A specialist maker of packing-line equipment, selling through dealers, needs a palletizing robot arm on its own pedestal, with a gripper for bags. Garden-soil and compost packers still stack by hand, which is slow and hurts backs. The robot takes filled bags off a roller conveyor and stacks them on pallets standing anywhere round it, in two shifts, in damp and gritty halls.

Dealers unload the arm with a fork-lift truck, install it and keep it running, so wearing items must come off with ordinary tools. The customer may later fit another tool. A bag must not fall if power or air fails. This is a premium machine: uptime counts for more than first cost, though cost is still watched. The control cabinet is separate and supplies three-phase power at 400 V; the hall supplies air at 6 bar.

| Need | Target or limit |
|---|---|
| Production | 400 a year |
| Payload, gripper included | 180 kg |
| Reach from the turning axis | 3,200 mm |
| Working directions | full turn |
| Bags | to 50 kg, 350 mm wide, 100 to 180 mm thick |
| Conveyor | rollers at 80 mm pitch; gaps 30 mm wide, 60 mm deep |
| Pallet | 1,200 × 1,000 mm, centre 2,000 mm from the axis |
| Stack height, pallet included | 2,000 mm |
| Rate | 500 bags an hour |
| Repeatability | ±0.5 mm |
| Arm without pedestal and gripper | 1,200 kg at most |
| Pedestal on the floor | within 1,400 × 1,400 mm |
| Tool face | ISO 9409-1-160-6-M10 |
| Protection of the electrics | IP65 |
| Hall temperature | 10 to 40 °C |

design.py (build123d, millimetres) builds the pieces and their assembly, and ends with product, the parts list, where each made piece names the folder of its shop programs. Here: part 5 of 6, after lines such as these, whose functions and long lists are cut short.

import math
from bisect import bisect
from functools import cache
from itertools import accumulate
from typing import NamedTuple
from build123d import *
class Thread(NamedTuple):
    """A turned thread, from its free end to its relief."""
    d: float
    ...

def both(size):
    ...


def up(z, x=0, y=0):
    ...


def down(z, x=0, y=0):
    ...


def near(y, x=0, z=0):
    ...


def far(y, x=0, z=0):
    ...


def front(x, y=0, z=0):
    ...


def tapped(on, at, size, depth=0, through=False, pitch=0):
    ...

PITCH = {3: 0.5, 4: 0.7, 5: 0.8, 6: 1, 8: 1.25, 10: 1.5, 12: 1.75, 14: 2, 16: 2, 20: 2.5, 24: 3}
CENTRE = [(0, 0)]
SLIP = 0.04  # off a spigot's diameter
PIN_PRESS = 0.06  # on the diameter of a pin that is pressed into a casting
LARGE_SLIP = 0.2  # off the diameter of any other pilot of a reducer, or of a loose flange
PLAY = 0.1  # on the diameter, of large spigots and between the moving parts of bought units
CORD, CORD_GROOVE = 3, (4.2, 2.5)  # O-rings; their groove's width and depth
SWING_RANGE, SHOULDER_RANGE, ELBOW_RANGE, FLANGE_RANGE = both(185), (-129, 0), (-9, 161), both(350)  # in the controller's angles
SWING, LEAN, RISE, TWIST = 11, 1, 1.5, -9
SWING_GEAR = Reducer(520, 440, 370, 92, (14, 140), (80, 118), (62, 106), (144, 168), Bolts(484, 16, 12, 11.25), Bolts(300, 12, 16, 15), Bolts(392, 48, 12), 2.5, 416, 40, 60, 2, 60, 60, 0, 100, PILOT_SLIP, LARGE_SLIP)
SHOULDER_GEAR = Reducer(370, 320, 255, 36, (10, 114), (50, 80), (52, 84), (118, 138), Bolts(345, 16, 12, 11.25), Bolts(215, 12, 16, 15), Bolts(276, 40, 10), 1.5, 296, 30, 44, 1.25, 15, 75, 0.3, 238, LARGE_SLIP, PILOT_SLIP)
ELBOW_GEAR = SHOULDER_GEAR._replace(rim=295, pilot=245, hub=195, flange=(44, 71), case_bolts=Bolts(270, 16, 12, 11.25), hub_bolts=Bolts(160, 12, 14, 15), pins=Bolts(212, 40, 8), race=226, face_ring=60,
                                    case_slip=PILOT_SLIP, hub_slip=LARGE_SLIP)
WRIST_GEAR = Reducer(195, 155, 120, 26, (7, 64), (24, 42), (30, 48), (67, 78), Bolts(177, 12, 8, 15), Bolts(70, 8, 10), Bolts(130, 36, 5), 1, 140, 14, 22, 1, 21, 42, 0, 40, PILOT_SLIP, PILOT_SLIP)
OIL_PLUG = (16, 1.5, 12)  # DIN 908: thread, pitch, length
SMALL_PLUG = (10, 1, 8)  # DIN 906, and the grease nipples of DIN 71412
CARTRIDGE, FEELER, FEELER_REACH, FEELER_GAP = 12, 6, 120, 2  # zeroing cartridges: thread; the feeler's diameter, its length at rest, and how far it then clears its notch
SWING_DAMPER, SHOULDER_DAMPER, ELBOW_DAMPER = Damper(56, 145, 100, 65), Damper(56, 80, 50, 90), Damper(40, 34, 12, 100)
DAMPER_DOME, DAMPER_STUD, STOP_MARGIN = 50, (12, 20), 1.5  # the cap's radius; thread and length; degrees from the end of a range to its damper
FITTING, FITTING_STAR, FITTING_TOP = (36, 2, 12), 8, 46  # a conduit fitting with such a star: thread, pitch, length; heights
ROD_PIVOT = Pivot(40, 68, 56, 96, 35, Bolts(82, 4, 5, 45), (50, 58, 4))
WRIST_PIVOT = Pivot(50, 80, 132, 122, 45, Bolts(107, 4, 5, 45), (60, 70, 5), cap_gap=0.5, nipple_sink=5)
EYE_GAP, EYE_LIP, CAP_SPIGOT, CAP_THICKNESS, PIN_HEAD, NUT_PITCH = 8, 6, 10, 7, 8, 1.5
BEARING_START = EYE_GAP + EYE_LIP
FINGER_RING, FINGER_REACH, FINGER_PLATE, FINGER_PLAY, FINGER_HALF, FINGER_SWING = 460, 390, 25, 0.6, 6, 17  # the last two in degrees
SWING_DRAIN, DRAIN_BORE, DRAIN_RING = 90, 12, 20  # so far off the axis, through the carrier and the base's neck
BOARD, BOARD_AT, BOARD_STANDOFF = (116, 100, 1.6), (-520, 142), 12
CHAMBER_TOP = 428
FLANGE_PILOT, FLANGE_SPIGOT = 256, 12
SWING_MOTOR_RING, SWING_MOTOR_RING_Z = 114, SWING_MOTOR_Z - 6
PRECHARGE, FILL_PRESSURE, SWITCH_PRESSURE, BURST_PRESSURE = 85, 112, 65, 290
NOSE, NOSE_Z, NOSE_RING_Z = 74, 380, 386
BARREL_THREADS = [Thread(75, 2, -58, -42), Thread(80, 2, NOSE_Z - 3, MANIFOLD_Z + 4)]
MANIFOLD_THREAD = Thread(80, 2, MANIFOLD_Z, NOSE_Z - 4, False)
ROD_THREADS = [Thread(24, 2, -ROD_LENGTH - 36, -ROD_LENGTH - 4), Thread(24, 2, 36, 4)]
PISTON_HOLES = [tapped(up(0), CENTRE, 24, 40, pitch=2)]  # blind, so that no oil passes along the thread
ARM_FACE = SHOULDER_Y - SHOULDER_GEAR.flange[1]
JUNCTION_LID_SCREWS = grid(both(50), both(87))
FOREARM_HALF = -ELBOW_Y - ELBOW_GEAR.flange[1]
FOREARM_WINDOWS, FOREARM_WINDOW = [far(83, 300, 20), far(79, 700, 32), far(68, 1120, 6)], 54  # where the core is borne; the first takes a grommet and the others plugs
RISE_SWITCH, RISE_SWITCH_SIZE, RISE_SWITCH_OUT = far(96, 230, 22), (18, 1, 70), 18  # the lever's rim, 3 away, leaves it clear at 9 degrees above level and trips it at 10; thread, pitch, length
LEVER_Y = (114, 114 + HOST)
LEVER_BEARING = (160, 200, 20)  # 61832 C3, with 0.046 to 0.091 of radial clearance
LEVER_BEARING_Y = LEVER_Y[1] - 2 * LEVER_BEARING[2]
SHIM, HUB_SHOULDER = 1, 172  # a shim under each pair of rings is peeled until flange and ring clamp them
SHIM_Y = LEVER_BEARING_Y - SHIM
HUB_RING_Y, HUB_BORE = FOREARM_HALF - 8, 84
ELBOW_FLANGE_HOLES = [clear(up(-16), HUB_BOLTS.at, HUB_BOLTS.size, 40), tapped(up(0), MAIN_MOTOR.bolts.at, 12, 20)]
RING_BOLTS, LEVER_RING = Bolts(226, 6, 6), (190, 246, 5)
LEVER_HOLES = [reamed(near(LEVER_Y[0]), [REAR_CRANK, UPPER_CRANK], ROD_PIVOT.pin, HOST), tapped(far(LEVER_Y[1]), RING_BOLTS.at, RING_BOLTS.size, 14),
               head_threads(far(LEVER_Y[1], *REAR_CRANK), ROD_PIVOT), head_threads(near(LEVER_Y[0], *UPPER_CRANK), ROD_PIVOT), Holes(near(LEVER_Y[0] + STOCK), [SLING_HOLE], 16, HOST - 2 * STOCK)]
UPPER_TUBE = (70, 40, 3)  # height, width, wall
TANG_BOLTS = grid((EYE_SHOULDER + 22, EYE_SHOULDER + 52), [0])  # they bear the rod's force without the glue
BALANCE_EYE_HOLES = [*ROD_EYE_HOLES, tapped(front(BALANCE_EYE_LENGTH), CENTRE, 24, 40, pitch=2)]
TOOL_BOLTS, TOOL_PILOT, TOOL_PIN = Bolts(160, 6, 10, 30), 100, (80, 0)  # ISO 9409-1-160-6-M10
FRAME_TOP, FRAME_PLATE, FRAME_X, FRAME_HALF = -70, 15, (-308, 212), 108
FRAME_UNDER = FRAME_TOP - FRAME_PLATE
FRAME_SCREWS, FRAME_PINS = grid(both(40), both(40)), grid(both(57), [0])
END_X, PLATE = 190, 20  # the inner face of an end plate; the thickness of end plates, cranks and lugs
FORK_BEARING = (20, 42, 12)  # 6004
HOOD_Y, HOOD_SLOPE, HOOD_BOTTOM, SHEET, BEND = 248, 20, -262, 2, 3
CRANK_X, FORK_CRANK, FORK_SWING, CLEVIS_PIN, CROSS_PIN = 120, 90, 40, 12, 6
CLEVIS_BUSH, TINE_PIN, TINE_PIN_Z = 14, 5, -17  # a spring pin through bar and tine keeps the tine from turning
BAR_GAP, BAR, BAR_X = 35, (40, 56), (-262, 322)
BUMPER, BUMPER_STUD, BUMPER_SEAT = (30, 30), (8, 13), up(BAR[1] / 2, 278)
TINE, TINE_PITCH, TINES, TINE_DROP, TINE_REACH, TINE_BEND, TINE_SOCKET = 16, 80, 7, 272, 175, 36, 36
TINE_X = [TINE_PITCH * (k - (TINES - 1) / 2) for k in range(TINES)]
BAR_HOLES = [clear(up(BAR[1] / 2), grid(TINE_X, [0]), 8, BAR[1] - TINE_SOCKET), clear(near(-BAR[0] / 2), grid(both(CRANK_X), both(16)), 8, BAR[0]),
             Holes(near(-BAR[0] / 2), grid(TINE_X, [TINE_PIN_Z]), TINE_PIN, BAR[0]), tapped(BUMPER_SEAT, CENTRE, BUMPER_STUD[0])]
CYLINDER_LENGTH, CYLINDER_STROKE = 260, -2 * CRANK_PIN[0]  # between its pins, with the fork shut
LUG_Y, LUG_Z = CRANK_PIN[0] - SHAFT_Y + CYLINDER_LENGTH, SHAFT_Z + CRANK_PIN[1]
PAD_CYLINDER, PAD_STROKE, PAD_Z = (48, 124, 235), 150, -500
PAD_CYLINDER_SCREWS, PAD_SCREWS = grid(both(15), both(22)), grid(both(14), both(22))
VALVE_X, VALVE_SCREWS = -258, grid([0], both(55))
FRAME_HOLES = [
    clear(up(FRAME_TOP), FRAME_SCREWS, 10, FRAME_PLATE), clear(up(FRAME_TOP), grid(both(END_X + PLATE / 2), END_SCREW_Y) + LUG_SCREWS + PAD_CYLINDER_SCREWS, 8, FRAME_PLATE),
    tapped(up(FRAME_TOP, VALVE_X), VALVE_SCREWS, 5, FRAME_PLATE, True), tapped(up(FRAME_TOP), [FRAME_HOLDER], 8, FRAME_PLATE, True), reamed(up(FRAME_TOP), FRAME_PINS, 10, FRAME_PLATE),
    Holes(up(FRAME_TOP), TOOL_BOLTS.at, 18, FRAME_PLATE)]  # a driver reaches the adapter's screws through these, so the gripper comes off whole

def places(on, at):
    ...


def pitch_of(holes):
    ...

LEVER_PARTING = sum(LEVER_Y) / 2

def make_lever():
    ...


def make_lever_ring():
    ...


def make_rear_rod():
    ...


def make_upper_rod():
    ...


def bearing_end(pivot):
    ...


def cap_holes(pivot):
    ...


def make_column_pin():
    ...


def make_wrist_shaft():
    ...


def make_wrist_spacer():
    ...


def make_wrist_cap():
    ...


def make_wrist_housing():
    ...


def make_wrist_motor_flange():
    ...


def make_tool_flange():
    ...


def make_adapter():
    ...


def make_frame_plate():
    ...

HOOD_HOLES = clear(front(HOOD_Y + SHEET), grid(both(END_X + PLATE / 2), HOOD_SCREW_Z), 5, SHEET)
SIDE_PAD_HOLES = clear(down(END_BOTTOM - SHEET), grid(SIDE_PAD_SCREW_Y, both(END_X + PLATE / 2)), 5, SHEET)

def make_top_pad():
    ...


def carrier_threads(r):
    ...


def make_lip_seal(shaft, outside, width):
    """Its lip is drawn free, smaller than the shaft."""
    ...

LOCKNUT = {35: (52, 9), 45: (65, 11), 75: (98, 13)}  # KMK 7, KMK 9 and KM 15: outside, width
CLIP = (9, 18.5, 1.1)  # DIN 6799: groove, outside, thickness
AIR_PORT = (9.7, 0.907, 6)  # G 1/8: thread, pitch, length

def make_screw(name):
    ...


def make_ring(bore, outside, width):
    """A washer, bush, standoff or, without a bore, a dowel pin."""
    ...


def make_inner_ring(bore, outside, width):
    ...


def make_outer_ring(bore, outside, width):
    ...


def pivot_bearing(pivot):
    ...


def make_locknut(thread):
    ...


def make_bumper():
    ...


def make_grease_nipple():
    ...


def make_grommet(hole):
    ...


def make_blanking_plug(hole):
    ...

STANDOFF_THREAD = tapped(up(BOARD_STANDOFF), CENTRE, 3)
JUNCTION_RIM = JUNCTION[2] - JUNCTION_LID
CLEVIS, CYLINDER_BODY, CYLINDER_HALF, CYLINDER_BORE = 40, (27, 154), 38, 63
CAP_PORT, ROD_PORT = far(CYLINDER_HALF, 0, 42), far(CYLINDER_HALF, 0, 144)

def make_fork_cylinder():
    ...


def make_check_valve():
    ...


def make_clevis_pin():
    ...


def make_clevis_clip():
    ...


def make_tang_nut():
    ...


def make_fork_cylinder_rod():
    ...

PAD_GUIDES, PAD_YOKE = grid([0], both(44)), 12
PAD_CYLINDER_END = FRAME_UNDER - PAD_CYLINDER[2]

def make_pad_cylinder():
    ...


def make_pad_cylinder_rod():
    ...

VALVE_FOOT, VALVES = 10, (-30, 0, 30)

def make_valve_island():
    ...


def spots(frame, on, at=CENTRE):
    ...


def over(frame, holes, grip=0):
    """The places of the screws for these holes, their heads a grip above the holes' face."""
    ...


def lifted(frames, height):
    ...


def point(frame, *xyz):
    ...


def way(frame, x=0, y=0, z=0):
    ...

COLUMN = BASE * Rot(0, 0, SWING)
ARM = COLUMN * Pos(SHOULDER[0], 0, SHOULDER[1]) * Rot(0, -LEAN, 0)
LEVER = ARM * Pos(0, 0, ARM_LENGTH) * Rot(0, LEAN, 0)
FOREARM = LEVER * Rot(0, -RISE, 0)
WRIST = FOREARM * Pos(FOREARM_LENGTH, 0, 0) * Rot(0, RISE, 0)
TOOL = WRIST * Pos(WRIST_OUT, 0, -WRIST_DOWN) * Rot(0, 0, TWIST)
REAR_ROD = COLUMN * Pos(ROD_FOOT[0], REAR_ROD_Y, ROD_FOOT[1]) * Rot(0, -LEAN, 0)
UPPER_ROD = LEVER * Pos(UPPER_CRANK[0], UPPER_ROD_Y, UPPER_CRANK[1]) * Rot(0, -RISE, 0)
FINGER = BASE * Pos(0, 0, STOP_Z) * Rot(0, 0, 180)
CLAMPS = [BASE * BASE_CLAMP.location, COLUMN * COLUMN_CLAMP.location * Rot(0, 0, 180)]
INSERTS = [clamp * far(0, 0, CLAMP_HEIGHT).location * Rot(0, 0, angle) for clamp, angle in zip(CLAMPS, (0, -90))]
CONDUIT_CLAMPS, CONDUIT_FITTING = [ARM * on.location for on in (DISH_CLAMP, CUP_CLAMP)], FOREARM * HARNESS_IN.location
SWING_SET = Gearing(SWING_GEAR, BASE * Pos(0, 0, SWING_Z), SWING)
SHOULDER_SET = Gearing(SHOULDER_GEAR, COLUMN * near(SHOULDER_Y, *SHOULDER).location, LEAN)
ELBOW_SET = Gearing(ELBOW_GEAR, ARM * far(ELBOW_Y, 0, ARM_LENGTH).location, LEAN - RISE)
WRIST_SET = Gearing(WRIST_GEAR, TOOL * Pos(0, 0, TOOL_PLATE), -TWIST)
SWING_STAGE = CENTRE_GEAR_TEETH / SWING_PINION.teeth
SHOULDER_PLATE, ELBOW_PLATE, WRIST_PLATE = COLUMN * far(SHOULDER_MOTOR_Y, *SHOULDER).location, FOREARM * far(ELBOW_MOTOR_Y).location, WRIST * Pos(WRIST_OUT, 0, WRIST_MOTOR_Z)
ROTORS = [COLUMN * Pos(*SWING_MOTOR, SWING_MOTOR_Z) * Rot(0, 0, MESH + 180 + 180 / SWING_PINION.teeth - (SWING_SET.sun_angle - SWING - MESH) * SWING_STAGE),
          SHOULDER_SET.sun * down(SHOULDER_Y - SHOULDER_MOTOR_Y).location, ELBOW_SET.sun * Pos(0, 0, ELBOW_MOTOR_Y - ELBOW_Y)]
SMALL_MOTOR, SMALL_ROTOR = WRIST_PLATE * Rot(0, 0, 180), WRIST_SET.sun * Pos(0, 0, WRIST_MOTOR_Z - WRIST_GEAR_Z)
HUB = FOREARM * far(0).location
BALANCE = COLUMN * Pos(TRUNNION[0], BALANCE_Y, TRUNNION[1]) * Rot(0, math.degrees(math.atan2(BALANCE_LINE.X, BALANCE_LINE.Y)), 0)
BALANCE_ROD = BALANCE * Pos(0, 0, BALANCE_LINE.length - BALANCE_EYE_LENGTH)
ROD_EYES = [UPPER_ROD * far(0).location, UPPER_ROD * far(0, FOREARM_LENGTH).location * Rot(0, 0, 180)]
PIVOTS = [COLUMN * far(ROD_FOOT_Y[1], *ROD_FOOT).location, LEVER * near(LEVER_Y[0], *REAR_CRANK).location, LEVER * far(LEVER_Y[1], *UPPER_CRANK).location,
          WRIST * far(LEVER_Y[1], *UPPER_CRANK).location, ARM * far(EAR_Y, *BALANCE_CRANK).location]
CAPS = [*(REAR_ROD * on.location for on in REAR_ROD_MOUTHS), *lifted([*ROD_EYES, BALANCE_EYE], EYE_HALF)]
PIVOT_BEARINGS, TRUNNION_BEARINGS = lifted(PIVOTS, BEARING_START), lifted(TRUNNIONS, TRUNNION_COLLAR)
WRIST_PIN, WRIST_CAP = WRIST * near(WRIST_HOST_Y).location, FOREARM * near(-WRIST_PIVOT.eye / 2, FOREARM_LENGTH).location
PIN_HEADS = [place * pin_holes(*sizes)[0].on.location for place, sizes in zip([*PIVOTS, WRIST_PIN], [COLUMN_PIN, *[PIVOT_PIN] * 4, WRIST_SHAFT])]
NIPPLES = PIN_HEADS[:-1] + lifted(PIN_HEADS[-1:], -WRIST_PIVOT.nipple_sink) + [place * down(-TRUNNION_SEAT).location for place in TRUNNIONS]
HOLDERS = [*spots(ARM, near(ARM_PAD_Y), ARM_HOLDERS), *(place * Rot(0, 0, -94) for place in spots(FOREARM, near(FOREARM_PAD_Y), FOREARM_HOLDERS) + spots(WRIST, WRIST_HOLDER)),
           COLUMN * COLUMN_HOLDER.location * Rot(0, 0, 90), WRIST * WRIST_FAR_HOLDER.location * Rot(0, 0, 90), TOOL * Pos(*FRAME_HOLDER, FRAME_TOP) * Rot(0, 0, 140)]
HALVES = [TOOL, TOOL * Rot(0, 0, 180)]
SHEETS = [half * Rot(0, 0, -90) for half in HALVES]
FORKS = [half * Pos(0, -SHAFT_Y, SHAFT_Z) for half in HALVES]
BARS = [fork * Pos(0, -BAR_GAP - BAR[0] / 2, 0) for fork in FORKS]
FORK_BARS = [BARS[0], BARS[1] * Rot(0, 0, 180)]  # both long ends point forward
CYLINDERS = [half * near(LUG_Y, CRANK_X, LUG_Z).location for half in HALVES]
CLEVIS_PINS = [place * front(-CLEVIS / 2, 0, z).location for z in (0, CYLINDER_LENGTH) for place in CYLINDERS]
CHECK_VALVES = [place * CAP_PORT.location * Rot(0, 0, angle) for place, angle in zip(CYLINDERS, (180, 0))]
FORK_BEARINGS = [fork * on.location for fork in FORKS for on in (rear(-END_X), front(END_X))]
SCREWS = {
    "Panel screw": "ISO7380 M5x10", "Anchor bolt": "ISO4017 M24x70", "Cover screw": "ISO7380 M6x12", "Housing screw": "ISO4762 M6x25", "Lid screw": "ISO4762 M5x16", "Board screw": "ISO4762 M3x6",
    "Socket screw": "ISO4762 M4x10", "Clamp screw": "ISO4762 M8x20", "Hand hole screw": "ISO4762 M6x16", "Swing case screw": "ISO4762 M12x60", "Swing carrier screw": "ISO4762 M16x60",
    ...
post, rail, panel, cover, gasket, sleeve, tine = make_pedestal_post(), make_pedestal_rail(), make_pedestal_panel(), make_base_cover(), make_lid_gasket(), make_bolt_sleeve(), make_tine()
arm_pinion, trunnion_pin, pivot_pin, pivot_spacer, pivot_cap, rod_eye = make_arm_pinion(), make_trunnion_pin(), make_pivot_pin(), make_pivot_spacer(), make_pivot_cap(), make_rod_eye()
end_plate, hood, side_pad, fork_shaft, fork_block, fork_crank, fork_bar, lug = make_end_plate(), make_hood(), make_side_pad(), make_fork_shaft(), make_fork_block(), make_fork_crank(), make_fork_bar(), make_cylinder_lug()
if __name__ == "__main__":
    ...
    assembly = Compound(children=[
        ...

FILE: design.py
        FOREARM * FOREARM_WINDOWS[0].location * make_grommet(FOREARM_WINDOW),  # Window grommet-1
        *[FOREARM * on.location * make_blanking_plug(FOREARM_WINDOW) for on in FOREARM_WINDOWS[1:]],  # Blanking plug
        *[place * make_screw("Elbow flange screw") for place in over(ELBOW_PLATE, ELBOW_FLANGE_HOLES[0])],  # Elbow flange screw
        *[HUB * Pos(0, 0, LEVER_BEARING_Y + k * LEVER_BEARING[2]) * make_inner_ring(*LEVER_BEARING) for k in range(2)],  # Lever bearing inner ring
        *[HUB * Pos(0, 0, LEVER_BEARING_Y + k * LEVER_BEARING[2]) * make_outer_ring(*LEVER_BEARING) for k in range(2)],  # Lever bearing outer ring
        HUB * Pos(0, 0, SHIM_Y) * make_ring(LEVER_BEARING[0] + LARGE_SLIP, HUB_SHOULDER, SHIM),  # Inner shim-1
        HUB * Pos(0, 0, SHIM_Y) * make_ring(LEVER_RING[0], LEVER_BEARING[1] - LARGE_SLIP, SHIM),  # Outer shim-1
        LEVER * make_lever(),  # Lever-1
        LEVER * far(LEVER_Y[1]).location * make_lever_ring(),  # Lever ring-1
        *[place * make_screw("Ring screw") for place in over(LEVER, LEVER_HOLES[1], LEVER_RING[2])],  # Ring screw

        REAR_ROD * make_rear_rod(),  # Rear rod-1
        ROD_EYES[0] * make_upper_rod(),  # Upper rod-1
        *[place * rod_eye for place in ROD_EYES],  # Rod eye
        *[place * make_screw("Tang bolt") for eye in ROD_EYES for place in spots(eye, down(-UPPER_TUBE[1] / 2), TANG_BOLTS)],  # Tang bolt
        *[place * make_tang_nut() for eye in ROD_EYES for place in spots(eye, up(UPPER_TUBE[1] / 2), TANG_BOLTS)],  # Tang nut
        PIVOTS[0] * make_column_pin(),  # Column pin-1
        *[place * pivot_pin for place in PIVOTS[1:4]],  # Pivot pin
        PIVOTS[4] * pivot_pin,  # Balance pin-1
        *[place * make_screw("Pin screw") for head, pivot in zip(PIN_HEADS, [*[ROD_PIVOT] * 5, WRIST_PIVOT]) for place in spots(head, up(0), pivot.head_bolts.at)],  # Pin screw
        *[place * make_grease_nipple() for place in NIPPLES],  # Grease nipple
        *[place * make_lip_seal(*ROD_PIVOT.seal) for place in lifted(PIVOTS, EYE_GAP)],  # Pivot seal
        *[place * pivot_spacer for place in PIVOTS],  # Pivot spacer
        *[place * make_inner_ring(*pivot_bearing(ROD_PIVOT)) for place in PIVOT_BEARINGS],  # Pivot bearing inner ring
        *[place * make_outer_ring(*pivot_bearing(ROD_PIVOT)) for place in PIVOT_BEARINGS],  # Pivot bearing outer ring
        *[place * make_locknut(ROD_PIVOT.thread) for place in lifted(PIVOTS, bearing_end(ROD_PIVOT))],  # Pivot nut
        *[place * pivot_cap for place in CAPS],  # Pivot cap
        *[place * make_screw("Cap screw") for cap in CAPS for place in over(cap, cap_holes(ROD_PIVOT)[0])],  # Cap screw

        WRIST * make_wrist_housing(),  # Wrist housing-1
        WRIST_PIN * make_wrist_shaft(),  # Wrist shaft-1
        WRIST_PIN * make_wrist_spacer(),  # Wrist spacer-1
        WRIST_PIN * Pos(0, 0, EYE_GAP) * make_lip_seal(*WRIST_PIVOT.seal),  # Wrist pivot seal-1
        WRIST_PIN * Pos(0, 0, BEARING_START) * make_inner_ring(*pivot_bearing(WRIST_PIVOT)),  # Wrist bearing inner ring-1
        WRIST_PIN * Pos(0, 0, BEARING_START) * make_outer_ring(*pivot_bearing(WRIST_PIVOT)),  # Wrist bearing outer ring-1
        WRIST_PIN * Pos(0, 0, bearing_end(WRIST_PIVOT)) * make_locknut(WRIST_PIVOT.thread),  # Wrist nut-1
        WRIST_CAP * make_wrist_cap(),  # Wrist cap-1
        *[place * make_screw("Cap screw") for place in over(WRIST_CAP, cap_holes(WRIST_PIVOT)[0])],  # Cap screw
        WRIST_PLATE * make_wrist_motor_flange(),  # Wrist motor flange-1
        TOOL * make_tool_flange(),  # Tool flange-1

        TOOL * Pos(*TOOL_PIN, -12) * make_ring(0, 10, 24),  # Tool pin-1
        TOOL * make_adapter(),  # Adapter-1
        *[place * make_screw("Adapter screw") for place in spots(TOOL, down(-14), TOOL_BOLTS.at)],  # Adapter screw
        TOOL * make_frame_plate(),  # Frame plate-1
        *[place * make_ring(0, 10, 24) for place in spots(TOOL, up(FRAME_TOP - 12), FRAME_PINS)],  # Frame pin
        *[place * make_screw("Frame screw") for place in spots(TOOL, down(FRAME_UNDER), FRAME_SCREWS)],  # Frame screw
        *[place * make_screw("Gripper screw") for place in over(TOOL, FRAME_HOLES[1])],  # Gripper screw
        *[half * front(-END_X - PLATE).location * end_plate for half in HALVES],  # End plate
        *[place * hood for place in SHEETS],  # Hood
        *[place * make_screw("Hood screw") for sheet in SHEETS for place in over(sheet, HOOD_HOLES)],  # Hood screw
        *[place * side_pad for place in SHEETS],  # Side pad

        *[place * make_screw("Side pad screw") for sheet in SHEETS for place in over(sheet, SIDE_PAD_HOLES)],  # Side pad screw
        *[place * make_inner_ring(*FORK_BEARING) for place in FORK_BEARINGS],  # Fork bearing inner ring
        *[place * make_outer_ring(*FORK_BEARING) for place in FORK_BEARINGS],  # Fork bearing outer ring
        *[fork * front(0).location * fork_shaft for fork in FORKS],  # Fork shaft
        *[fork * front(-CRANK_X).location * fork_block for fork in FORKS],  # Fork block
        *[fork * front(CRANK_X).location * fork_crank for fork in FORKS],  # Fork crank
        *[fork * near(25, x).location * make_ring(0, CROSS_PIN, 50) for fork in FORKS for x in both(CRANK_X)],  # Cross pin
        *[place * fork_bar for place in FORK_BARS],  # Fork bar
        *[place * BUMPER_SEAT.location * make_bumper() for place in FORK_BARS],  # Bar bumper
        *[place * make_screw("Bar screw") for bar in BARS for place in over(bar, BAR_HOLES[1])],  # Bar screw
        *[bar * Pos(x, 0, 0) * tine for bar in BARS for x in TINE_X],  # Tine
        *[place * make_screw("Tine screw") for bar in BARS for place in over(bar, BAR_HOLES[0])],  # Tine screw
        *[place * make_ring(TINE_PIN - 2, TINE_PIN + PIN_PRESS, BAR[0]) for bar in BARS for place in over(bar, BAR_HOLES[2], -BAR[0])],  # Tine pin
        *[half * front(CRANK_X, LUG_Y, LUG_Z).location * lug for half in HALVES],  # Cylinder lug
        *[place * make_fork_cylinder() for place in CYLINDERS],  # Fork cylinder
        *[place * make_fork_cylinder_rod() for place in CYLINDERS],  # Fork cylinder rod
        *[place * make_check_valve() for place in CHECK_VALVES],  # Check valve
        *[place * make_clevis_pin() for place in CLEVIS_PINS],  # Clevis pin
        *[place * Rot(0, 0, 180) * make_clevis_clip() for place in lifted(CLEVIS_PINS, CLEVIS + PLAY)],  # Clevis clip
        *[place * make_ring(CLEVIS_PIN + SLIP, CLEVIS_BUSH + PIN_PRESS, PLATE) for place in lifted(CLEVIS_PINS, (CLEVIS - PLATE) / 2)],  # Clevis bush
        TOOL * make_pad_cylinder(),  # Pad cylinder-1
        TOOL * make_pad_cylinder_rod(),  # Pad cylinder rod-1
        TOOL * Pos(0, 0, PAD_Z) * Rot(0, 0, 90) * make_top_pad(),  # Top pad-1
        *[place * make_screw("Top pad screw") for place in spots(TOOL, down(PAD_Z - SHEET), PAD_SCREWS)],  # Top pad screw
        TOOL * Pos(VALVE_X, 0, FRAME_TOP) * make_valve_island(),  # Valve island-1
        *[place * make_screw("Valve screw") for place in over(TOOL, FRAME_HOLES[2], VALVE_FOOT)],  # Valve screw
    ])

    # ------------------------------------------------------------ pieces
    def copies(name, last, first=1):
        return [f"{name}-{k}" for k in range(first, last + 1)]

    def one(*names, number=1):
        return [f"{name}-{number}" for name in names]

    def threads(*features):
        """The threads of a piece, from its tapped holes and turned threads."""
        listed = []
        for f in features:
            if isinstance(f, Thread):
                listed.append({"male": f.male, "d": f.d, "pitch": f.pitch, "from": [0, 0, f.start], "to": [0, 0, f.end]})
            elif f.kind == "tapped":
                listed += [{"male": False, "d": f.d, "pitch": pitch_of(f), "from": p.position, "to": point(p, 0, 0, -f.depth)} for p in places(f.on, f.at)]
        return {"threads": listed} if listed else {}

    SCREWED = {"Barrel": BARREL_THREADS, "Manifold": [MANIFOLD_THREAD], "Piston rod": ROD_THREADS, "Piston": PISTON_HOLES, "Balance eye": BALANCE_EYE_HOLES}

    def made(material, finish, *names):
        return {name: {"folder": name.lower().replace(" ", "_"), "material": material, "finish": finish, **threads(*SCREWED.get(name, []))} for name in names}

    def bought(name, grams, finish="steel", material="steel C45", features=()):
        return {"bought": name, "grams": grams, "finish": finish, "material": material, **threads(*features)}

    def bearing(name, bought_as, grams):
        return {f"{name} bearing {which} ring": bought(bought_as, grams / 2, material="bearing steel 100Cr6") for which in ("inner", "outer")}

    def damper(sizes, grams):
        stud, length = DAMPER_STUD
        return bought(f"single-use crash damper {sizes.d} x {sizes.length}, {sizes.kilonewtons} kN over {sizes.stroke} mm, with domed cap and stud M{stud}", grams, BLACK, features=[Thread(stud, PITCH[stud], -length, 0)])

    def reducer(axis, r, bought_as, case, carrier, crank, disc, main_bearing, seal):
        return {f"{axis} reducer case": bought(bought_as, case, "blackened steel"), f"{axis} reducer carrier": bought(bought_as, carrier, features=[carrier_threads(r)]),
                f"{axis} reducer crank": bought(bought_as, crank), f"{axis} reducer disc": bought(bought_as, disc), f"{axis} main bearing": bought(bought_as, main_bearing),
                f"{axis} output seal": bought(bought_as, seal, *RUBBER), f"{axis} case O-ring": {"bought": f"ORING {r.pilot - 2 * CORD_GROOVE[1]:g}x{CORD}"},
                f"{axis} face O-ring": {"bought": f"ORING {r.face_ring}x{CORD}"}}

    def motor(name, bought_as, *grams):
        looks = {"housing": (BLACK, ALUMINIUM), "stator": ("copper", "copper"), "rotor": (), "bearing": (), "brake": ("blackened steel",), "resolver": ("brass",)}
        return {f"{name} {part}": bought(bought_as, weight, *look) for (part, look), weight in zip(looks.items(), grams)}

    ORANGE, BLACK, GREEN, GREY, WHITE = "#ee7a22 paint", "#232326 paint", "#7fe070 paint", "#6f8a84 paint", "#f2f4f5 paint"
    IRON, CAST, ALUMINIUM, ALLOY, SHEET_ALLOY = "ductile iron", "aluminium A356", "aluminium 6061-T6", "aluminium 7075-T6", "aluminium 5052-H32"
    MILD, SHEET_STEEL, STEEL, TOUGH = "mild steel S235", "steel DC01", "steel C45", "alloy steel 42CrMo4"
    RUBBER, URETHANE = ("black rubber", "rubber NBR"), ("black plastic", "TPU")
    SWING_REDUCER = "hollow two-stage cycloidal reducer 49:1, 4900 N m, with centre gear"
    FORK_CYLINDER, GUIDED_CYLINDER = "compact pneumatic cylinder ISO 21287, 63 x 62, 6 bar, with clevises and end switches", "guided pneumatic cylinder 32 x 150, 6 bar, with end switches"
    PLUG_THREAD, SMALL_THREAD, AIR_THREAD, FITTING_THREAD = (Thread(d, pitch, -length, 0) for d, pitch, length in (OIL_PLUG, SMALL_PLUG, AIR_PORT, FITTING))
    pieces = {
        **made(MILD, GREEN, "Pedestal foot", "Pedestal post", "Pedestal rail", "Pedestal top"),
        **made(SHEET_STEEL, GREEN, "Pedestal panel"),
        **made(IRON, ORANGE, "Base", "Column", "Link arm"),
        **made(CAST, ORANGE, "Trunnion bracket", "Lever", "Rear rod", "Wrist housing"),
        **made(CAST, BLACK, "Forearm"),
        **made(SHEET_STEEL, BLACK, "Base cover", "Drum", "Drum end"),
        **made(ALUMINIUM, BLACK, "Connector housing", "Elbow motor flange", "Wrist cap"),
        **made(SHEET_ALLOY, BLACK, "Connector lid", "Board lid"),
        **made("rubber NBR", "black rubber", "Lid gasket"),
        **made("FR4", "green plastic", "Resolver board"),
        **made(ALUMINIUM, ORANGE, "Shoulder motor flange", "Pivot cap"),
        **made(ALLOY, BLACK, "Manifold", "Elbow hub"),
        **made(ALUMINIUM, "#55565a paint", "Upper rod", "Rod eye"),
        **made(MILD, GREY, "Fork pocket", "Near pocket plate", "Far pocket plate"),
        **made(MILD, "blackened steel", "Lever ring", "Junction plate"),
        **made(MILD, ORANGE, "Hand hole cover"),
        **made("structural steel S355", "blackened steel", "Stop finger"),
        **made(STEEL, "blackened steel", "Cable tube", "Notch post", "Yoke", "Barrel", "Balance eye", "Bolt sleeve", "Wrist bearing seat", "Pivot spacer", "Wrist spacer", "Tool flange", "Fork shaft"),
        **made(TOUGH, "blackened steel", "Stop peg", "Trunnion pin"),
        **made(TOUGH, ORANGE, "Column pin", "Pivot pin", "Wrist shaft"),
        "Balance pin": made(TOUGH, BLACK, "Pivot pin")["Pivot pin"],
        **made(TOUGH, "chrome", "Piston rod"),
        **made("cast iron", "cast iron", "Piston"),
        **made("case-hardening steel 16MnCr5", "steel", "Swing pinion", "Arm pinion", "Wrist pinion"),
        **made(ALUMINIUM, "aluminium", "Wrist motor flange", "Adapter", "End plate", "Fork block", "Fork crank", "Cylinder lug"),
        **made(ALUMINIUM, WHITE, "Frame plate", "Fork bar"),
        **made(SHEET_ALLOY, WHITE, "Hood", "Side pad", "Top pad"),
        **made("stainless steel 304", "stainless steel", "Tine"),
        **reducer("Swing", SWING_GEAR, SWING_REDUCER, 38000, 62000, 3200, 15500, 5800, 150),
        "Centre gear": bought(SWING_REDUCER, 17000),
        **reducer("Shoulder", SHOULDER_GEAR, "two-stage cycloidal reducer 200:1, 4410 N m", 16500, 28000, 1600, 5400, 3600, 100),
        **reducer("Elbow", ELBOW_GEAR, "two-stage cycloidal reducer 201:1, 3720 N m", 10500, 17000, 1600, 2800, 1500, 60),
        **reducer("Wrist", WRIST_GEAR, "two-stage cycloidal reducer 73:1, 600 N m", 3200, 3600, 190, 650, 380, 25),
        **motor("Motor", "AC servo motor 400 V 4.9 kW, 1.6 N m/A, 27 N m stall, 80 N m peak, with 24 V brake of 70 N m, resolver and shaft seal", 7000, 11000, 5600, 350, 2900, 300),
        **motor("Wrist motor", "AC servo motor 400 V 1.5 kW, 1.5 N m/A, 6 N m stall, 18 N m peak, with 24 V brake of 13 N m, resolver and shaft seal", 2000, 2500, 1400, 100, 750, 150),
        **bearing("Centre", "sealed ball bearing 61822-2RS, greased for life, 110 x 140 x 16", 500),
        **bearing("Lever", "sealed ball bearing 61832-2RS C3, 160 x 200 x 20", 1250),
        **bearing("Pivot", "two tapered roller bearings 32008 X, matched with spacer rings, 40 x 68 x 40", 600),
        **bearing("Trunnion", "full-complement cylindrical roller bearing SL18 5008 C3, two rows, 40 x 68 x 38", 560),
        **bearing("Wrist", "two tapered roller bearings 32010 X, matched with spacer sleeves, 50 x 80 x 116", 1700),
        **bearing("Fork", "sealed ball bearing 6004-2RS, 20 x 42 x 12", 70),
        "Tube seal": bought("shaft seal DIN 3760 AS 90 x 110 x 12, with grease between its two lips", 45, *RUBBER),
        "Input seal": bought("shaft seal DIN 3760 50 x 68 x 8", 18, *RUBBER),
        "Wrist input seal": bought("shaft seal DIN 3760 AS 35 x 47 x 7, with grease between its two lips", 8, *RUBBER),
        "Rod guide": bought("bronze guide bush 35 x 50 x 15, outside s6", 130, "brass", "phosphor bronze"),
        "Guide circlip": bought("circlip DIN 472 50 x 2", 8, "blackened steel", "spring steel") | {"flexible": True},
        "Rod seal": bought("polyurethane rod seal 35 x 45 x 8, 400 bar", 6, *URETHANE),
        "Rod wiper": bought("metal-cased rod wiper 35 x 45 x 7", 10, *URETHANE),
        "Piston seal": bought("polyurethane U-cup piston seal 60 x 50 x 8, 400 bar", 7, *URETHANE),
        "Guide band": bought("guide strip, PTFE and bronze, 9.7 x 1.5, cut for a bore of 60", 8, "#8a6a3c plastic", "PTFE") | {"flexible": True},
        "Pivot seal": bought("sealing ring 50 x 58 x 4", 5, *RUBBER),
        "Wrist pivot seal": bought("sealing ring 60 x 70 x 5", 8, *RUBBER),
        "Trunnion seal": bought("shaft seal DIN 3760 50 x 68 x 8", 18, *RUBBER),
        "Grease nipple": bought("grease nipple DIN 71412 M10x1", 7, "zinc steel", features=[SMALL_THREAD]),
        "Inner shim": bought("laminated shim ring 160 x 172 x 1", 24), "Outer shim": bought("laminated shim ring 190 x 200 x 1", 24),
        **{f"{name} O-ring": {"bought": f"ORING {bore - 2 * CORD_GROOVE[1]:g}x{CORD}"} for name, bore in (("Barrel", NOSE), ("Shoulder flange", FLANGE_PILOT), ("Elbow flange", HUB_BORE))},
        "Swing motor O-ring": {"bought": f"ORING {SWING_MOTOR_RING}x{CORD}"}, "Swing drain O-ring": {"bought": f"ORING {DRAIN_RING}x{CORD}"},
        **dict.fromkeys(("Gallery plug", "Filler plug"), bought("taper sealing plug DIN 906 M10x1", 4, features=[SMALL_THREAD])),
        "Filling valve": bought("filling coupling M16x1.5 with check valve, sealing ring and cap, 400 bar", 80, "zinc steel", features=[PLUG_THREAD]),
        "Cable transit": bought("slit cable transit for a hole of 80 and thirteen lines, IP65", 60, *RUBBER),
        "Forearm grommet": bought("ribbed cable grommet for a hole of 40", 7, *RUBBER),
        "Window grommet": bought("ribbed cable grommet for a hole of 54", 9, *RUBBER),
        "Tube grommet": bought("ribbed cable grommet for a hole of 80", 14, *RUBBER),
        "Blanking plug": bought("ribbed blanking plug for a hole of 54", 15, *RUBBER),
        "Grease way plug": bought("ribbed blanking plug for a hole of 25", 5, *RUBBER),
        "Harness clamp": bought("hinged cable clamp 76 with foot", 170, "black plastic", "PA6-GF30"),
        "Clamp insert": bought("slit cable star 76 for thirteen lines", 130, *RUBBER),
        "Conduit clamp": bought("half of a ribbed clamp for corrugated conduit, size 29", 75, "black plastic", "PA6-GF30"),
        "Conduit star": bought("slit cable star 34 for six lines, with blanks", 10, *RUBBER),
        "Conduit fitting": bought("conduit gland M36x2 with cable clamp and sealing ring, for corrugated conduit, size 29", 150, BLACK, "brass C360", [FITTING_THREAD]),
        "Cable cleat": bought("twin cable clamp with rubber liner, for 11 and 8", 18, "black plastic", "PA6-GF30"),
        "Earth stud": bought("earth stud M6 with nuts and toothed washer", 10, "brass", "brass C360", [Thread(6, 1, -9, 0)]),
        "Oil plug": bought("magnetic screw plug DIN 908 M16x1.5 with seal", 22, "zinc steel", features=[PLUG_THREAD]),
        "Gauge cartridge": bought("gauge cartridge M12 for zeroing, with sprung feeler of 120 and cap", 80, "zinc steel", features=[Thread(CARTRIDGE, PITCH[CARTRIDGE], -12, 0)]),
        "Swing damper": damper(SWING_DAMPER, 700), "Shoulder damper": damper(SHOULDER_DAMPER, 550), "Elbow damper": damper(ELBOW_DAMPER, 200),
        "Rise switch": bought("inductive safety switch M18x1, 24 V, two channels, PL d, 8 mm on all metals, with locknut", 70, "chrome", "brass C360",
                              [Thread(*RISE_SWITCH_SIZE[:2], RISE_SWITCH_OUT - RISE_SWITCH_SIZE[2], 0)]),
        "Bar bumper": bought("rubber bumper 30 x 30 with stud M8", 35, *RUBBER, [Thread(BUMPER_STUD[0], PITCH[BUMPER_STUD[0]], -BUMPER_STUD[1], 0)]),
        "Accumulator": bought(f"hydraulic bladder accumulator 0.95 l, 330 bar, nitrogen at {PRECHARGE} bar, with sealing ring", 3900, BLACK, features=[Thread(18, 1.5, -16, 0)]),
        "Pressure gauge": bought(f"pressure gauge 50 mm, 400 bar, its marker set to {FILL_PRESSURE}, with snubber and sealing ring", 180, BLACK, features=[PLUG_THREAD]),
        "Pressure switch": bought(f"pressure switch 24 V, opens under {SWITCH_PRESSURE} bar, bears 400 bar, with plug and sealing ring", 90, BLACK, features=[PLUG_THREAD]),
        "Bursting disc": bought(f"bursting disc plug M16x1.5, {BURST_PRESSURE} bar, with sealing ring", 60, "zinc steel", features=[PLUG_THREAD]),
        "Pivot nut": bought("locknut KMK 7 with locking insert, M35x1.5", 70, features=[Thread(35, NUT_PITCH, 0, LOCKNUT[35][1], False)]),
        "Wrist nut": bought("locknut KMK 9 with locking insert, M45x1.5", 120, features=[Thread(45, NUT_PITCH, 0, LOCKNUT[45][1], False)]),
        "Barrel nut": bought("locknut DIN 981 KM15, M75x2", 290, features=[Thread(75, 2, 0, LOCKNUT[75][1], False)]),
        "Motor socket": bought("modular heavy-duty connector size 24 B: 12 poles 690 V 70 A, 12 poles 10 A, and earth, in a bulkhead housing with flange gasket, IP65", 320, "aluminium", "aluminium A380"),
        **{name: bought(f"M23 panel connector, {poles} poles, 24 V 7 A, with O-ring, IP67", 55, "chrome", "brass C360", [Thread(20, 1.5, -8, 0)]) for name, poles in (("Round socket", 12), ("Tool socket", 19))},
        "Air coupling": bought("bulkhead air coupling M16x1.5, 10 bar, with sealing ring", 90, "chrome", "brass C360", [Thread(16, 1.5, -9, 0)]),
        "Junction box": bought("junction box 190 x 116 x 56 with terminals and two membrane glands, 24 V 6 A", 320, "#eeeee8 plastic", "ABS V0", [tapped(up(JUNCTION_RIM), JUNCTION_LID_SCREWS, 4, 14)]),
        "Junction lid": bought("junction box lid 190 x 116", 130, "#eeeee8 plastic", "ABS V0"),
        "Hose holder": bought("hinged conduit holder, size 29", 35, "black plastic", "PA6-GF30"),
        "Fork cylinder": bought(FORK_CYLINDER, 1250, "aluminium", ALUMINIUM, [tapped(CAP_PORT, CENTRE, AIR_PORT[0], AIR_PORT[2] + 2, pitch=AIR_PORT[1])]),
        "Check valve": bought("pilot-operated check valve G 1/8 with manual release, 10 bar", 30, "chrome", "brass C360", [AIR_THREAD]),
        "Clevis pin": bought("hardened clevis pin 12 x 44 with head and groove", 44), "Clevis clip": {"bought": f"DIN6799 {CLIP[0]}"},
        "Clevis bush": bought("steel-backed PTFE bush ISO 3547, 12 x 14 x 20", 6, "brass", "phosphor bronze"),
        "Tine pin": bought("spring pin ISO 8752 5 x 40", 4, "stainless steel", "stainless spring steel 301"),
        "Bracket pin": bought("dowel pin ISO 8735 16 x 90 with extracting thread", 135),
        "Fork cylinder rod": bought(FORK_CYLINDER, 480),
        "Pad cylinder": bought(GUIDED_CYLINDER, 2500, "#55565a paint", ALUMINIUM, [tapped(up(FRAME_UNDER), PAD_CYLINDER_SCREWS, 8, 18)]),
        "Pad cylinder rod": bought(GUIDED_CYLINDER, 2300, features=[tapped(down(PAD_Z), PAD_SCREWS, 6, PAD_YOKE)]),
        "Valve island": bought("valve island, three bistable 5/2 solenoid valves 24 V 2 W, 6 bar, with six exhaust throttles, silencers, non-return valve, pressure switch and six inputs", 1100, "#3c4a5c plastic", ALUMINIUM),
        "Base pin": {"bought": "ISO2338 20x40"}, "Tool pin": {"bought": "ISO2338 10x24"}, "Cross pin": {"bought": "ISO2338 6x50"}, "Frame pin": {"bought": "ISO2338 10x24"},
        "Anchor washer": {"bought": "ISO7089 M24"}, "Pocket washer": {"bought": "ISO7089 M20"}, "Tang nut": {"bought": "ISO7040 M8"},
        "Standoff": bought(f"blind self-clinching standoff M3 x {BOARD_STANDOFF}", 1, "zinc steel", features=[STANDOFF_THREAD]),
        # The reducers' screws are of class 12.9. Screws, locknuts and the piston rod's threads are set with locking compound, which also seals them and is no piece
        **{name: {"bought": size} for name, size in SCREWS.items()},
        **{name: {"bought": SCREWS[name], "finish": "zinc steel"} for name in ("Panel screw", "Lid screw", "Pocket bolt", "Hood screw", "Bar screw", "Tine screw")},
    }

    # ------------------------------------------------------------ bodies and joints
    def case_side(axis, r):
        return [*one(f"{axis} reducer case", f"{axis} output seal", f"{axis} case O-ring"), *copies(f"{axis} main bearing", 2), *copies(f"{axis} case screw", r.case_bolts.count)]

    def carrier_side(axis, r):
        return [*one(f"{axis} reducer carrier", f"{axis} face O-ring"), *copies(f"{axis} carrier screw", r.hub_bolts.count)]

    def stator_side(k, name="Motor"):
        return [*one(f"{name} housing", f"{name} stator", f"{name} brake", f"{name} resolver", number=k), *copies(f"{name} bearing", 2 * k, 2 * k - 1)]

    def fours(name, k):
        return copies(name, 4 * k, 4 * k - 3)

    def pin_of(k):
        return ["Column pin-1", *copies("Pivot pin", 3), "Balance pin-1"][k - 1]

    def on_head(k):
        return [*copies("Pin screw", 2 * k, 2 * k - 1), f"Grease nipple-{k}"]

    def pin_side(k):
        return [pin_of(k), *on_head(k), *one("Pivot spacer", "Pivot bearing inner ring", "Pivot nut", number=k)]

    def eye_side(k):
        return [*one("Pivot bearing outer ring", "Pivot seal", "Pivot cap", number=k), *fours("Cap screw", k)]

    def pairs(name, other, last, first):
        return copies(name, last, first) + copies(other, last, first)

    bodies = {
        "base": ["Pedestal foot-1"],
        "stop finger": ["Stop finger-1"],
        "column": [*one("Column", "Stop peg", "Shoulder motor flange", "Trunnion bracket", "Near pocket plate", "Far pocket plate", "Centre bearing outer ring", "Tube seal", "Input seal"),
                   *one("Swing motor O-ring", "Shoulder flange O-ring", "Hand hole cover"), *copies("Hand hole screw", 3), *one("Harness clamp", "Clamp insert", number=2), *copies("Clamp screw", 4, 3),
                   *copies("Bracket pin", 2), *one("Hose holder", "Holder screw", number=6), *one("Cable cleat", "Cleat screw", "Grease way plug"), *copies("Grease nipple", 8, 7),
                   *case_side("Swing", SWING_GEAR), *carrier_side("Shoulder", SHOULDER_GEAR), *stator_side(1), *stator_side(2), *copies("Motor screw", 8), *copies("Shoulder flange screw", 8),
                   *copies("Bracket screw", 4), *copies("Trunnion pin", 2), *copies("Fork pocket", 2), *pairs("Pocket washer", "Pocket bolt", 4, 1), *copies("Oil plug", 4),
                   *copies("Gauge cartridge", 2), *copies("Shoulder damper", 2), *pin_side(1), *copies("Trunnion bearing inner ring", 2)],
        "link arm": [*one("Link arm", "Junction plate", "Junction box", "Junction lid"), *case_side("Shoulder", SHOULDER_GEAR), *carrier_side("Elbow", ELBOW_GEAR), *fours("Junction plate screw", 1),
                     *fours("Junction box screw", 1), *fours("Junction lid screw", 1), *pairs("Hose holder", "Holder screw", 2, 1), "Oil plug-8", "Filler plug-3", "Gauge cartridge-3",
                     *pairs("Conduit clamp", "Conduit screw", 4, 1), *copies("Conduit star", 2), "Elbow damper-1", "Earth stud-4", *pin_side(5)],
        "forearm": [*one("Forearm", "Wrist bearing seat", "Elbow hub", "Elbow motor flange", "Wrist bearing outer ring", "Wrist cap"), *case_side("Elbow", ELBOW_GEAR), *stator_side(3), *fours("Motor screw", 3),
                    *copies("Bolt sleeve", 16), "Elbow case O-ring-2", "Input seal-2", *copies("Elbow flange screw", 6), *copies("Lever bearing inner ring", 2), *copies("Oil plug", 6, 5),
                    *one("Notch post", "Cable cleat", "Cleat screw", number=2), "Conduit star-3", *one("Rise switch", "Conduit fitting", "Wrist pivot seal", "Inner shim", "Window grommet"), *copies("Blanking plug", 2),
                    *pairs("Hose holder", "Holder screw", 4, 3), *fours("Cap screw", 6), "Elbow flange O-ring-1", "Forearm grommet-1"],
        "lever": [*one("Lever", "Lever ring", "Outer shim"), *copies("Ring screw", 6), *copies("Lever bearing outer ring", 2), *pin_side(2), *pin_side(3)],
        "rear rod": ["Rear rod-1", *eye_side(1), *eye_side(2)],
        "upper rod": ["Upper rod-1", *copies("Rod eye", 2), *pairs("Tang bolt", "Tang nut", 4, 1), *eye_side(3), *eye_side(4)],
        "wrist": [*one("Wrist housing", "Wrist shaft", "Wrist spacer", "Wrist bearing inner ring", "Wrist nut", "Wrist motor flange", "Wrist input seal"), *case_side("Wrist", WRIST_GEAR),
                  *stator_side(1, "Wrist motor"), *fours("Wrist motor screw", 1), "Gauge cartridge-4", *pairs("Hose holder", "Holder screw", 5, 5), *one("Hose holder", "Holder screw", number=7),
                  *copies("Filler plug", 2), *one("Cable cleat", "Cleat screw", number=3), *on_head(6), *pin_side(4)],
        "gripper": [*one("Tool flange", "Tool pin", "Adapter", "Frame plate", "Pad cylinder", "Valve island"), *carrier_side("Wrist", WRIST_GEAR), "Oil plug-7", *copies("Adapter screw", 6),
                    *copies("Frame screw", 4), *copies("Gripper screw", 14), *copies("End plate", 2), *copies("Hood", 2), *copies("Hood screw", 8), *copies("Side pad", 2), *copies("Side pad screw", 8),
                    *copies("Fork bearing outer ring", 4), *copies("Cylinder lug", 2), *copies("Clevis bush", 2), *copies("Valve screw", 2), *copies("Frame pin", 2), *one("Hose holder", "Holder screw", number=8)],
        "top pad": [*one("Pad cylinder rod", "Top pad"), *copies("Top pad screw", 4)],
        "balance cylinder": [*one("Yoke", "Barrel", "Barrel nut", "Manifold", "Rod seal", "Rod guide", "Guide circlip", "Pressure gauge", "Drum", "Drum end"), *copies("Gallery plug", 4), *copies("Accumulator", 2),
                             *copies("Drum screw", 4), *one("Filling valve", "Barrel O-ring", "Rod wiper", "Pressure switch", "Bursting disc"), *copies("Trunnion seal", 2), *copies("Trunnion bearing outer ring", 2)],
        "balance rod": [*one("Piston rod", "Piston", "Piston seal", "Balance eye"), *copies("Guide band", 2), *eye_side(5)],
        "centre gear": one("Centre gear", "Centre bearing inner ring"),
        "swing rotor": one("Motor rotor", "Swing pinion", "Pinion set screw"),
        "shoulder rotor": ["Motor rotor-2", "Arm pinion-1", "Pinion set screw-2"],
        "elbow rotor": ["Motor rotor-3", "Arm pinion-2", "Pinion set screw-3"],
        "flange rotor": ["Wrist motor rotor-1", "Wrist pinion-1", "Pinion set screw-4"],
    }

    def joint(name, on, moves, frame, axis=(0, 0, 1), kind="hinge", **more):
        return {"name": name, "type": kind, "on": on, "moves": moves, "at": frame.position, "axis": way(frame, *axis), **more}

    def loop(a, b, frame, axis=(0, 0, 1)):
        return {"between": [a, b], "at": frame.position, "axis": way(frame, *axis)}

    ACROSS, ALONG = (0, 1, 0), (1, 0, 0)
    SHOULDER_POSE, ELBOW_POSE = -90 - LEAN, 90 + LEAN - RISE  # in the controller's angles
    joints = [
        joint("swing", "base", "column", SWING_SET.carrier, range=[end - SWING for end in SWING_RANGE]),
        joint("shoulder", "column", "link arm", ARM * Pos(0, ARM_FACE, 0), ACROSS, range=[end - SHOULDER_POSE for end in SHOULDER_RANGE]),
        # The controller limits the elbow by the shoulder: the forearm rises 9 degrees above level at most, 23 short of the upper rod's dead centre.
        # At 10 degrees the rise switch drops the brakes, which hold it within 9 more (15 at the shoulder's full speed), so no stop loads the levelling linkage; a damper stops it at its folded end.
        # The controller also keeps the forearm within 110 degrees below level, 4 short of where it meets the wrist housing.
        # Each range here is the whole that its axis has over all poses of the other
        joint("elbow", "link arm", "forearm", FOREARM * Pos(0, -FOREARM_HALF, 0), ACROSS, range=[end - ELBOW_POSE for end in ELBOW_RANGE]),
        joint("wrist pivot", "forearm", "wrist", WRIST, ACROSS),
        joint("flange", "wrist", "gripper", TOOL, range=[end - TWIST for end in FLANGE_RANGE]),
        joint("lever", "forearm", "lever", LEVER * Pos(0, LEVER_PARTING, 0), ACROSS),
        joint("rear rod", "column", "rear rod", REAR_ROD, ACROSS),
        joint("upper rod", "lever", "upper rod", UPPER_ROD, ACROSS),
        joint("trunnion", "column", "balance cylinder", BALANCE, ACROSS),
        joint("balance stroke", "balance cylinder", "balance rod", BALANCE_ROD, kind="slide", range=[-3, 275]),
        joint("stop finger", "base", "stop finger", FINGER, range=both(FINGER_SWING)),
        joint("top pad", "gripper", "top pad", TOOL * Pos(0, 0, PAD_CYLINDER_END), kind="slide", range=[0, PAD_STROKE]),
        joint("centre gear", "column", "centre gear", COLUMN * Pos(0, 0, CHAMBER_TOP)),
        joint("swing rotor", "column", "swing rotor", ROTORS[0]),
        joint("shoulder rotor", "column", "shoulder rotor", ROTORS[1]),
        joint("elbow rotor", "forearm", "elbow rotor", ROTORS[2]),
        joint("flange rotor", "wrist", "flange rotor", SMALL_ROTOR),
    ]
    loops = [loop("rear rod", "lever", PIVOT_BEARINGS[1]), loop("upper rod", "wrist", PIVOT_BEARINGS[3]), loop("balance rod", "link arm", PIVOT_BEARINGS[4])]
    for k, (fork, cylinder) in enumerate(zip(FORKS, CYLINDERS), 1):
        bodies |= {f"fork {k}": [*one("Fork shaft", "Fork block", "Fork crank", "Fork bar", "Bar bumper", number=k), *pairs("Tine", "Tine screw", TINES * k, TINES * k - TINES + 1), *fours("Bar screw", k),
                                 *pairs("Fork bearing inner ring", "Cross pin", 2 * k, 2 * k - 1), *copies("Tine pin", TINES * k, TINES * k - TINES + 1), f"Clevis bush-{k + 2}"],
                   f"fork cylinder {k}": one("Fork cylinder", "Check valve", "Clevis pin", "Clevis clip", number=k), f"fork piston {k}": [f"Fork cylinder rod-{k}", *one("Clevis pin", "Clevis clip", number=k + 2)]}
        joints += [joint(f"fork {k}", "gripper", f"fork {k}", fork, (-1, 0, 0), range=[0, FORK_SWING]), joint(f"fork cylinder {k}", "gripper", f"fork cylinder {k}", cylinder, ALONG),
                   joint(f"fork stroke {k}", f"fork cylinder {k}", f"fork piston {k}", cylinder * Pos(0, 0, CYLINDER_BODY[1]), (0, 0, -1), "slide", range=[0, CYLINDER_STROKE])]
        loops.append(loop(f"fork piston {k}", f"fork {k}", cylinder * Pos(0, 0, CYLINDER_LENGTH), ALONG))

    # In each reducer the cranks turn once for each pin that the case passes, and the discs swing on them without turning
    couples = []
    for axis, drive, gearing, carrier, sense in (("Swing", "swing", SWING_SET, "base", 1), ("Shoulder", "shoulder", SHOULDER_SET, "column", -1), ("Elbow", "elbow", ELBOW_SET, "link arm", 1), ("Wrist", "flange", WRIST_SET, "gripper", -1)):
        r = gearing.sizes
        for k, crank in enumerate(gearing.cranks, 1):
            bodies[f"{drive} crank {k}"] = [f"{axis} reducer crank-{k}"]
            joints.append(joint(f"{drive} crank {k}", carrier, f"{drive} crank {k}", crank * Pos(0, 0, r.discs[1])))
        for k, side in ((1, 1), (2, -1)):
            bodies[f"{drive} disc {k}"] = [f"{axis} reducer disc-{k}"]
            joints.append(joint(f"{drive} disc {k}", f"{drive} crank 1", f"{drive} disc {k}", gearing.cranks[0] * Pos(side * r.eccentricity, 0, sum(r.discs) / 2)))
            couples.append({"follows": f"{drive} disc {k}", "drive": drive, "ratio": -sense * r.pins.count, "between": [f"{axis} reducer disc-{k}", f"{axis} reducer {'carrier' if axis == 'Wrist' else 'case'}-1"], "unit": True})
        couples += [{"follows": f"{drive} crank {k}", "drive": f"{drive} disc 1", "ratio": -1, "between": [f"{axis} reducer crank-{k}", f"{axis} reducer disc-1"], "unit": True} for k in (1, 2, 3)]

    def reduction(r):
        """Of the input against the carrier."""
        return r.pins.count * r.planet / r.sun

    couples += [
        {"follows": "centre gear", "drive": "swing crank 1", "ratio": -(reduction(SWING_GEAR) + 1) / SWING_GEAR.pins.count, "between": ["Centre gear-1", "Swing reducer crank-1"], "unit": True},
        {"follows": "swing rotor", "drive": "centre gear", "ratio": -SWING_STAGE, "between": ["Swing pinion-1", "Centre gear-1"]},
        {"follows": "shoulder rotor", "drive": "shoulder crank 1", "ratio": SHOULDER_GEAR.planet / SHOULDER_GEAR.sun, "between": ["Arm pinion-1", "Shoulder reducer crank-1"]},
        {"follows": "elbow rotor", "drive": "elbow crank 1", "ratio": -(reduction(ELBOW_GEAR) + 1) / ELBOW_GEAR.pins.count, "between": ["Arm pinion-2", "Elbow reducer crank-1"], "planet": True},
        {"follows": "flange rotor", "drive": "flange crank 1", "ratio": -(reduction(WRIST_GEAR) + 1) / WRIST_GEAR.pins.count, "between": ["Wrist pinion-1", "Wrist reducer crank-1"], "planet": True},
    ]

    # ------------------------------------------------------------ joins
    EYES = ["Rear rod-1", "Rear rod-1", "Rod eye-1", "Rod eye-2", "Balance eye-1"]
    joins = [
        *([upright, plate, "weld"] for upright in copies("Pedestal post", 4) for plate in one("Pedestal foot", "Pedestal top")),  # MAG fillet welds
        *([f"Pedestal rail-{k + 1}", f"Pedestal post-{(k // 2 + end) % 4 + 1}", "weld"] for k in range(8) for end in range(2)),
        ["Fork pocket-1", "Near pocket plate-1", "weld"], ["Fork pocket-2", "Far pocket plate-1", "weld"], ["Drum-1", "Drum end-1", "weld"],
        *([name, "Forearm-1", "glue"] for name in [*copies("Bolt sleeve", 16), "Wrist bearing seat-1"]), *([name, "Upper rod-1", "glue"] for name in copies("Rod eye", 2)),
        *([name, "Pedestal top-1", "press"] for name in copies("Base pin", 2)), *([name, "Adapter-1", "press"] for name in ["Tool pin-1", *copies("Frame pin", 2)]),
        *([name, "Column-1", "press"] for name in copies("Bracket pin", 2)), *([f"Tine pin-{k + 1}", f"Fork bar-{k // TINES + 1}", "press"] for k in range(2 * TINES)),
        *([name, "Board lid-1", "press"] for name in copies("Standoff", 4)),  # self-clinching: their head and groove are left out
        # The ribs by which plugs and grommets grip, and the oversize of the seals' rims, are left out
        ["Grease way plug-1", "Column-1", "press"], ["Rod guide-1", "Manifold-1", "press"], *([name, "Yoke-1", "press"] for name in pairs("Trunnion bearing outer ring", "Trunnion seal", 2, 1)),
        ["Tube seal-1", "Column-1", "press"], ["Input seal-1", "Shoulder motor flange-1", "press"], ["Input seal-2", "Elbow motor flange-1", "press"], ["Wrist input seal-1", "Wrist motor flange-1", "press"],
        ["Centre bearing inner ring-1", "Centre gear-1", "press"],
        *([f"Pivot bearing outer ring-{k}", eye, "press"] for k, eye in enumerate(EYES, 1)), *([seal, eye, "press"] for seal, eye in zip(copies("Pivot seal", 5), EYES)),
        ["Wrist pivot seal-1", "Wrist bearing seat-1", "press"], ["Rod wiper-1", "Manifold-1", "press"],
        *([name, "Lever-1", "press"] for name in copies("Lever bearing outer ring", 2)),
        ["Trunnion pin-1", "Trunnion bracket-1", "press"], ["Trunnion pin-2", "Column-1", "press"], ["Stop peg-1", "Column-1", "press"],
        ["Notch post-1", "Base-1", "press"], ["Notch post-2", "Forearm-1", "press"],
        ["Cable transit-1", "Connector housing-1", "press"], *([name, "Forearm-1", "press"] for name in ["Forearm grommet-1", "Window grommet-1", *copies("Blanking plug", 2)]),
        *([name, "Cable tube-1", "press"] for name in copies("Tube grommet", 2)), *([f"Clamp insert-{k}", f"Harness clamp-{k}", "clamp"] for k in (1, 2)),
        *([f"Conduit star-{k}", host, "clamp"] for k, host in enumerate(("Conduit clamp-1", "Conduit clamp-3", "Conduit fitting-1"), 1)),
        *([f"Fork bearing outer ring-{k}", f"End plate-{plate}", "press"] for k, plate in enumerate((1, 2, 2, 1), 1)),

        *([f"Fork bearing inner ring-{k}", f"Fork shaft-{(k + 1) // 2}", "press"] for k in range(1, 5)), *([f"Cross pin-{k}", f"Fork shaft-{(k + 1) // 2}", "press"] for k in range(1, 5)),
        *([f"Clevis bush-{k}", f"Cylinder lug-{k}", "press"] for k in (1, 2)), *([f"Clevis bush-{k + 2}", f"Fork crank-{k}", "press"] for k in (1, 2)),
    ]

    # ------------------------------------------------------------ order of assembly
    ABOVE, BELOW, NEAR, FAR = Vector(0, 0, 1), Vector(0, 0, -1), way(COLUMN, y=-1), way(COLUMN, y=1)

    def put(names, side=None, travel=120):
        """A step. Its side is a direction, or a place whose z axis gives it."""
        step = {"put": [names] if isinstance(names, str) else names}
        return step if side is None else step | {"from": way(side, z=1) if isinstance(side, Location) else side, "travel": travel}

    def group(name, *steps):
        return {"group": name, "steps": list(steps)}

    def each(name, frames, first=1, travel=40):
        return [put(f"{name}-{k}", frame, travel) for k, frame in enumerate(frames, first)]

    def reducer_unit(axis, gearing, *more):
        parts = [*one(f"{axis} reducer case", f"{axis} reducer carrier", f"{axis} output seal"), *copies(f"{axis} reducer crank", 3), *copies(f"{axis} reducer disc", 2), *copies(f"{axis} main bearing", 2)]
        return group(f"{axis} reducer", put(parts), put(f"{axis} case O-ring-1", gearing.carrier), put(f"{axis} face O-ring-1", way(gearing.carrier, z=-1), 20), *more)

    def fit_motor(k, pinion_copy, rotor, travel, name="Motor", number=None):
        number = number or k
        return [group(f"drive {k}", put([*stator_side(number, name), f"{name} rotor-{number}"]), put(pinion_copy, way(rotor, z=-1), 70), put(f"Pinion set screw-{k}", way(rotor, x=-1), 30)),
                put(f"@drive {k}", rotor, travel), put(fours(f"{name} screw", number), rotor, 330)]

    def pivot_bearing_rings(k):
        return one("Pivot bearing inner ring", "Pivot bearing outer ring", number=k)

    def close_pivot(k, *way_out):
        side, closers = way(PIVOTS[k - 1], z=1), (([f"Pivot nut-{k}"], 20), ([f"Pivot cap-{k}"], 20), (fours("Cap screw", k), 18))
        return [put(on_head(k), PIN_HEADS[k - 1], 22), *({"put": names, "path": [side * travel, *way_out]} if way_out else put(names, side, travel) for names, travel in closers)]

    def fit_pivot(k):
        side = way(PIVOTS[k - 1], z=1)
        return [put(pin_of(k), -side, 200), put(f"Pivot spacer-{k}", side, 70), put(f"Pivot seal-{k}", side, 70), put(pivot_bearing_rings(k), side, 60), *close_pivot(k)]

    def fit_conduit_clamp(k):
        clamp = CONDUIT_CLAMPS[k - 1]
        return [*(put(name, clamp, 40) for name in (f"Conduit clamp-{2 * k - 1}", f"Conduit star-{k}", f"Conduit clamp-{2 * k}")), put(copies("Conduit screw", 2 * k, 2 * k - 1), clamp, 90)]

    def fit_pocket(k, side, plate):
        return [group(f"pocket {k}", put(plate), put(f"Fork pocket-{k}", side)), put(f"@pocket {k}", side), *(put(copies(name, 2 * k, 2 * k - 1), side) for name in ("Pocket washer", "Pocket bolt"))]

    def fit_holder(k):
        return [put(f"Hose holder-{k}", HOLDERS[k - 1], 20), put(f"Holder screw-{k}", HOLDERS[k - 1], 80)]

    def fit_clamp(k):
        return [put(f"Harness clamp-{k}", CLAMPS[k - 1]), put(copies("Clamp screw", 2 * k, 2 * k - 1), CLAMPS[k - 1]), put(f"Clamp insert-{k}", INSERTS[k - 1], 40)]

    def pin_clevis(k):
        return [put(f"Clevis pin-{k}", way(CLEVIS_PINS[k - 1], z=-1), 50), put(f"Clevis clip-{k}", ABOVE, 15)]

    def fork_bearing(k):
        return one("Fork bearing inner ring", "Fork bearing outer ring", number=k)
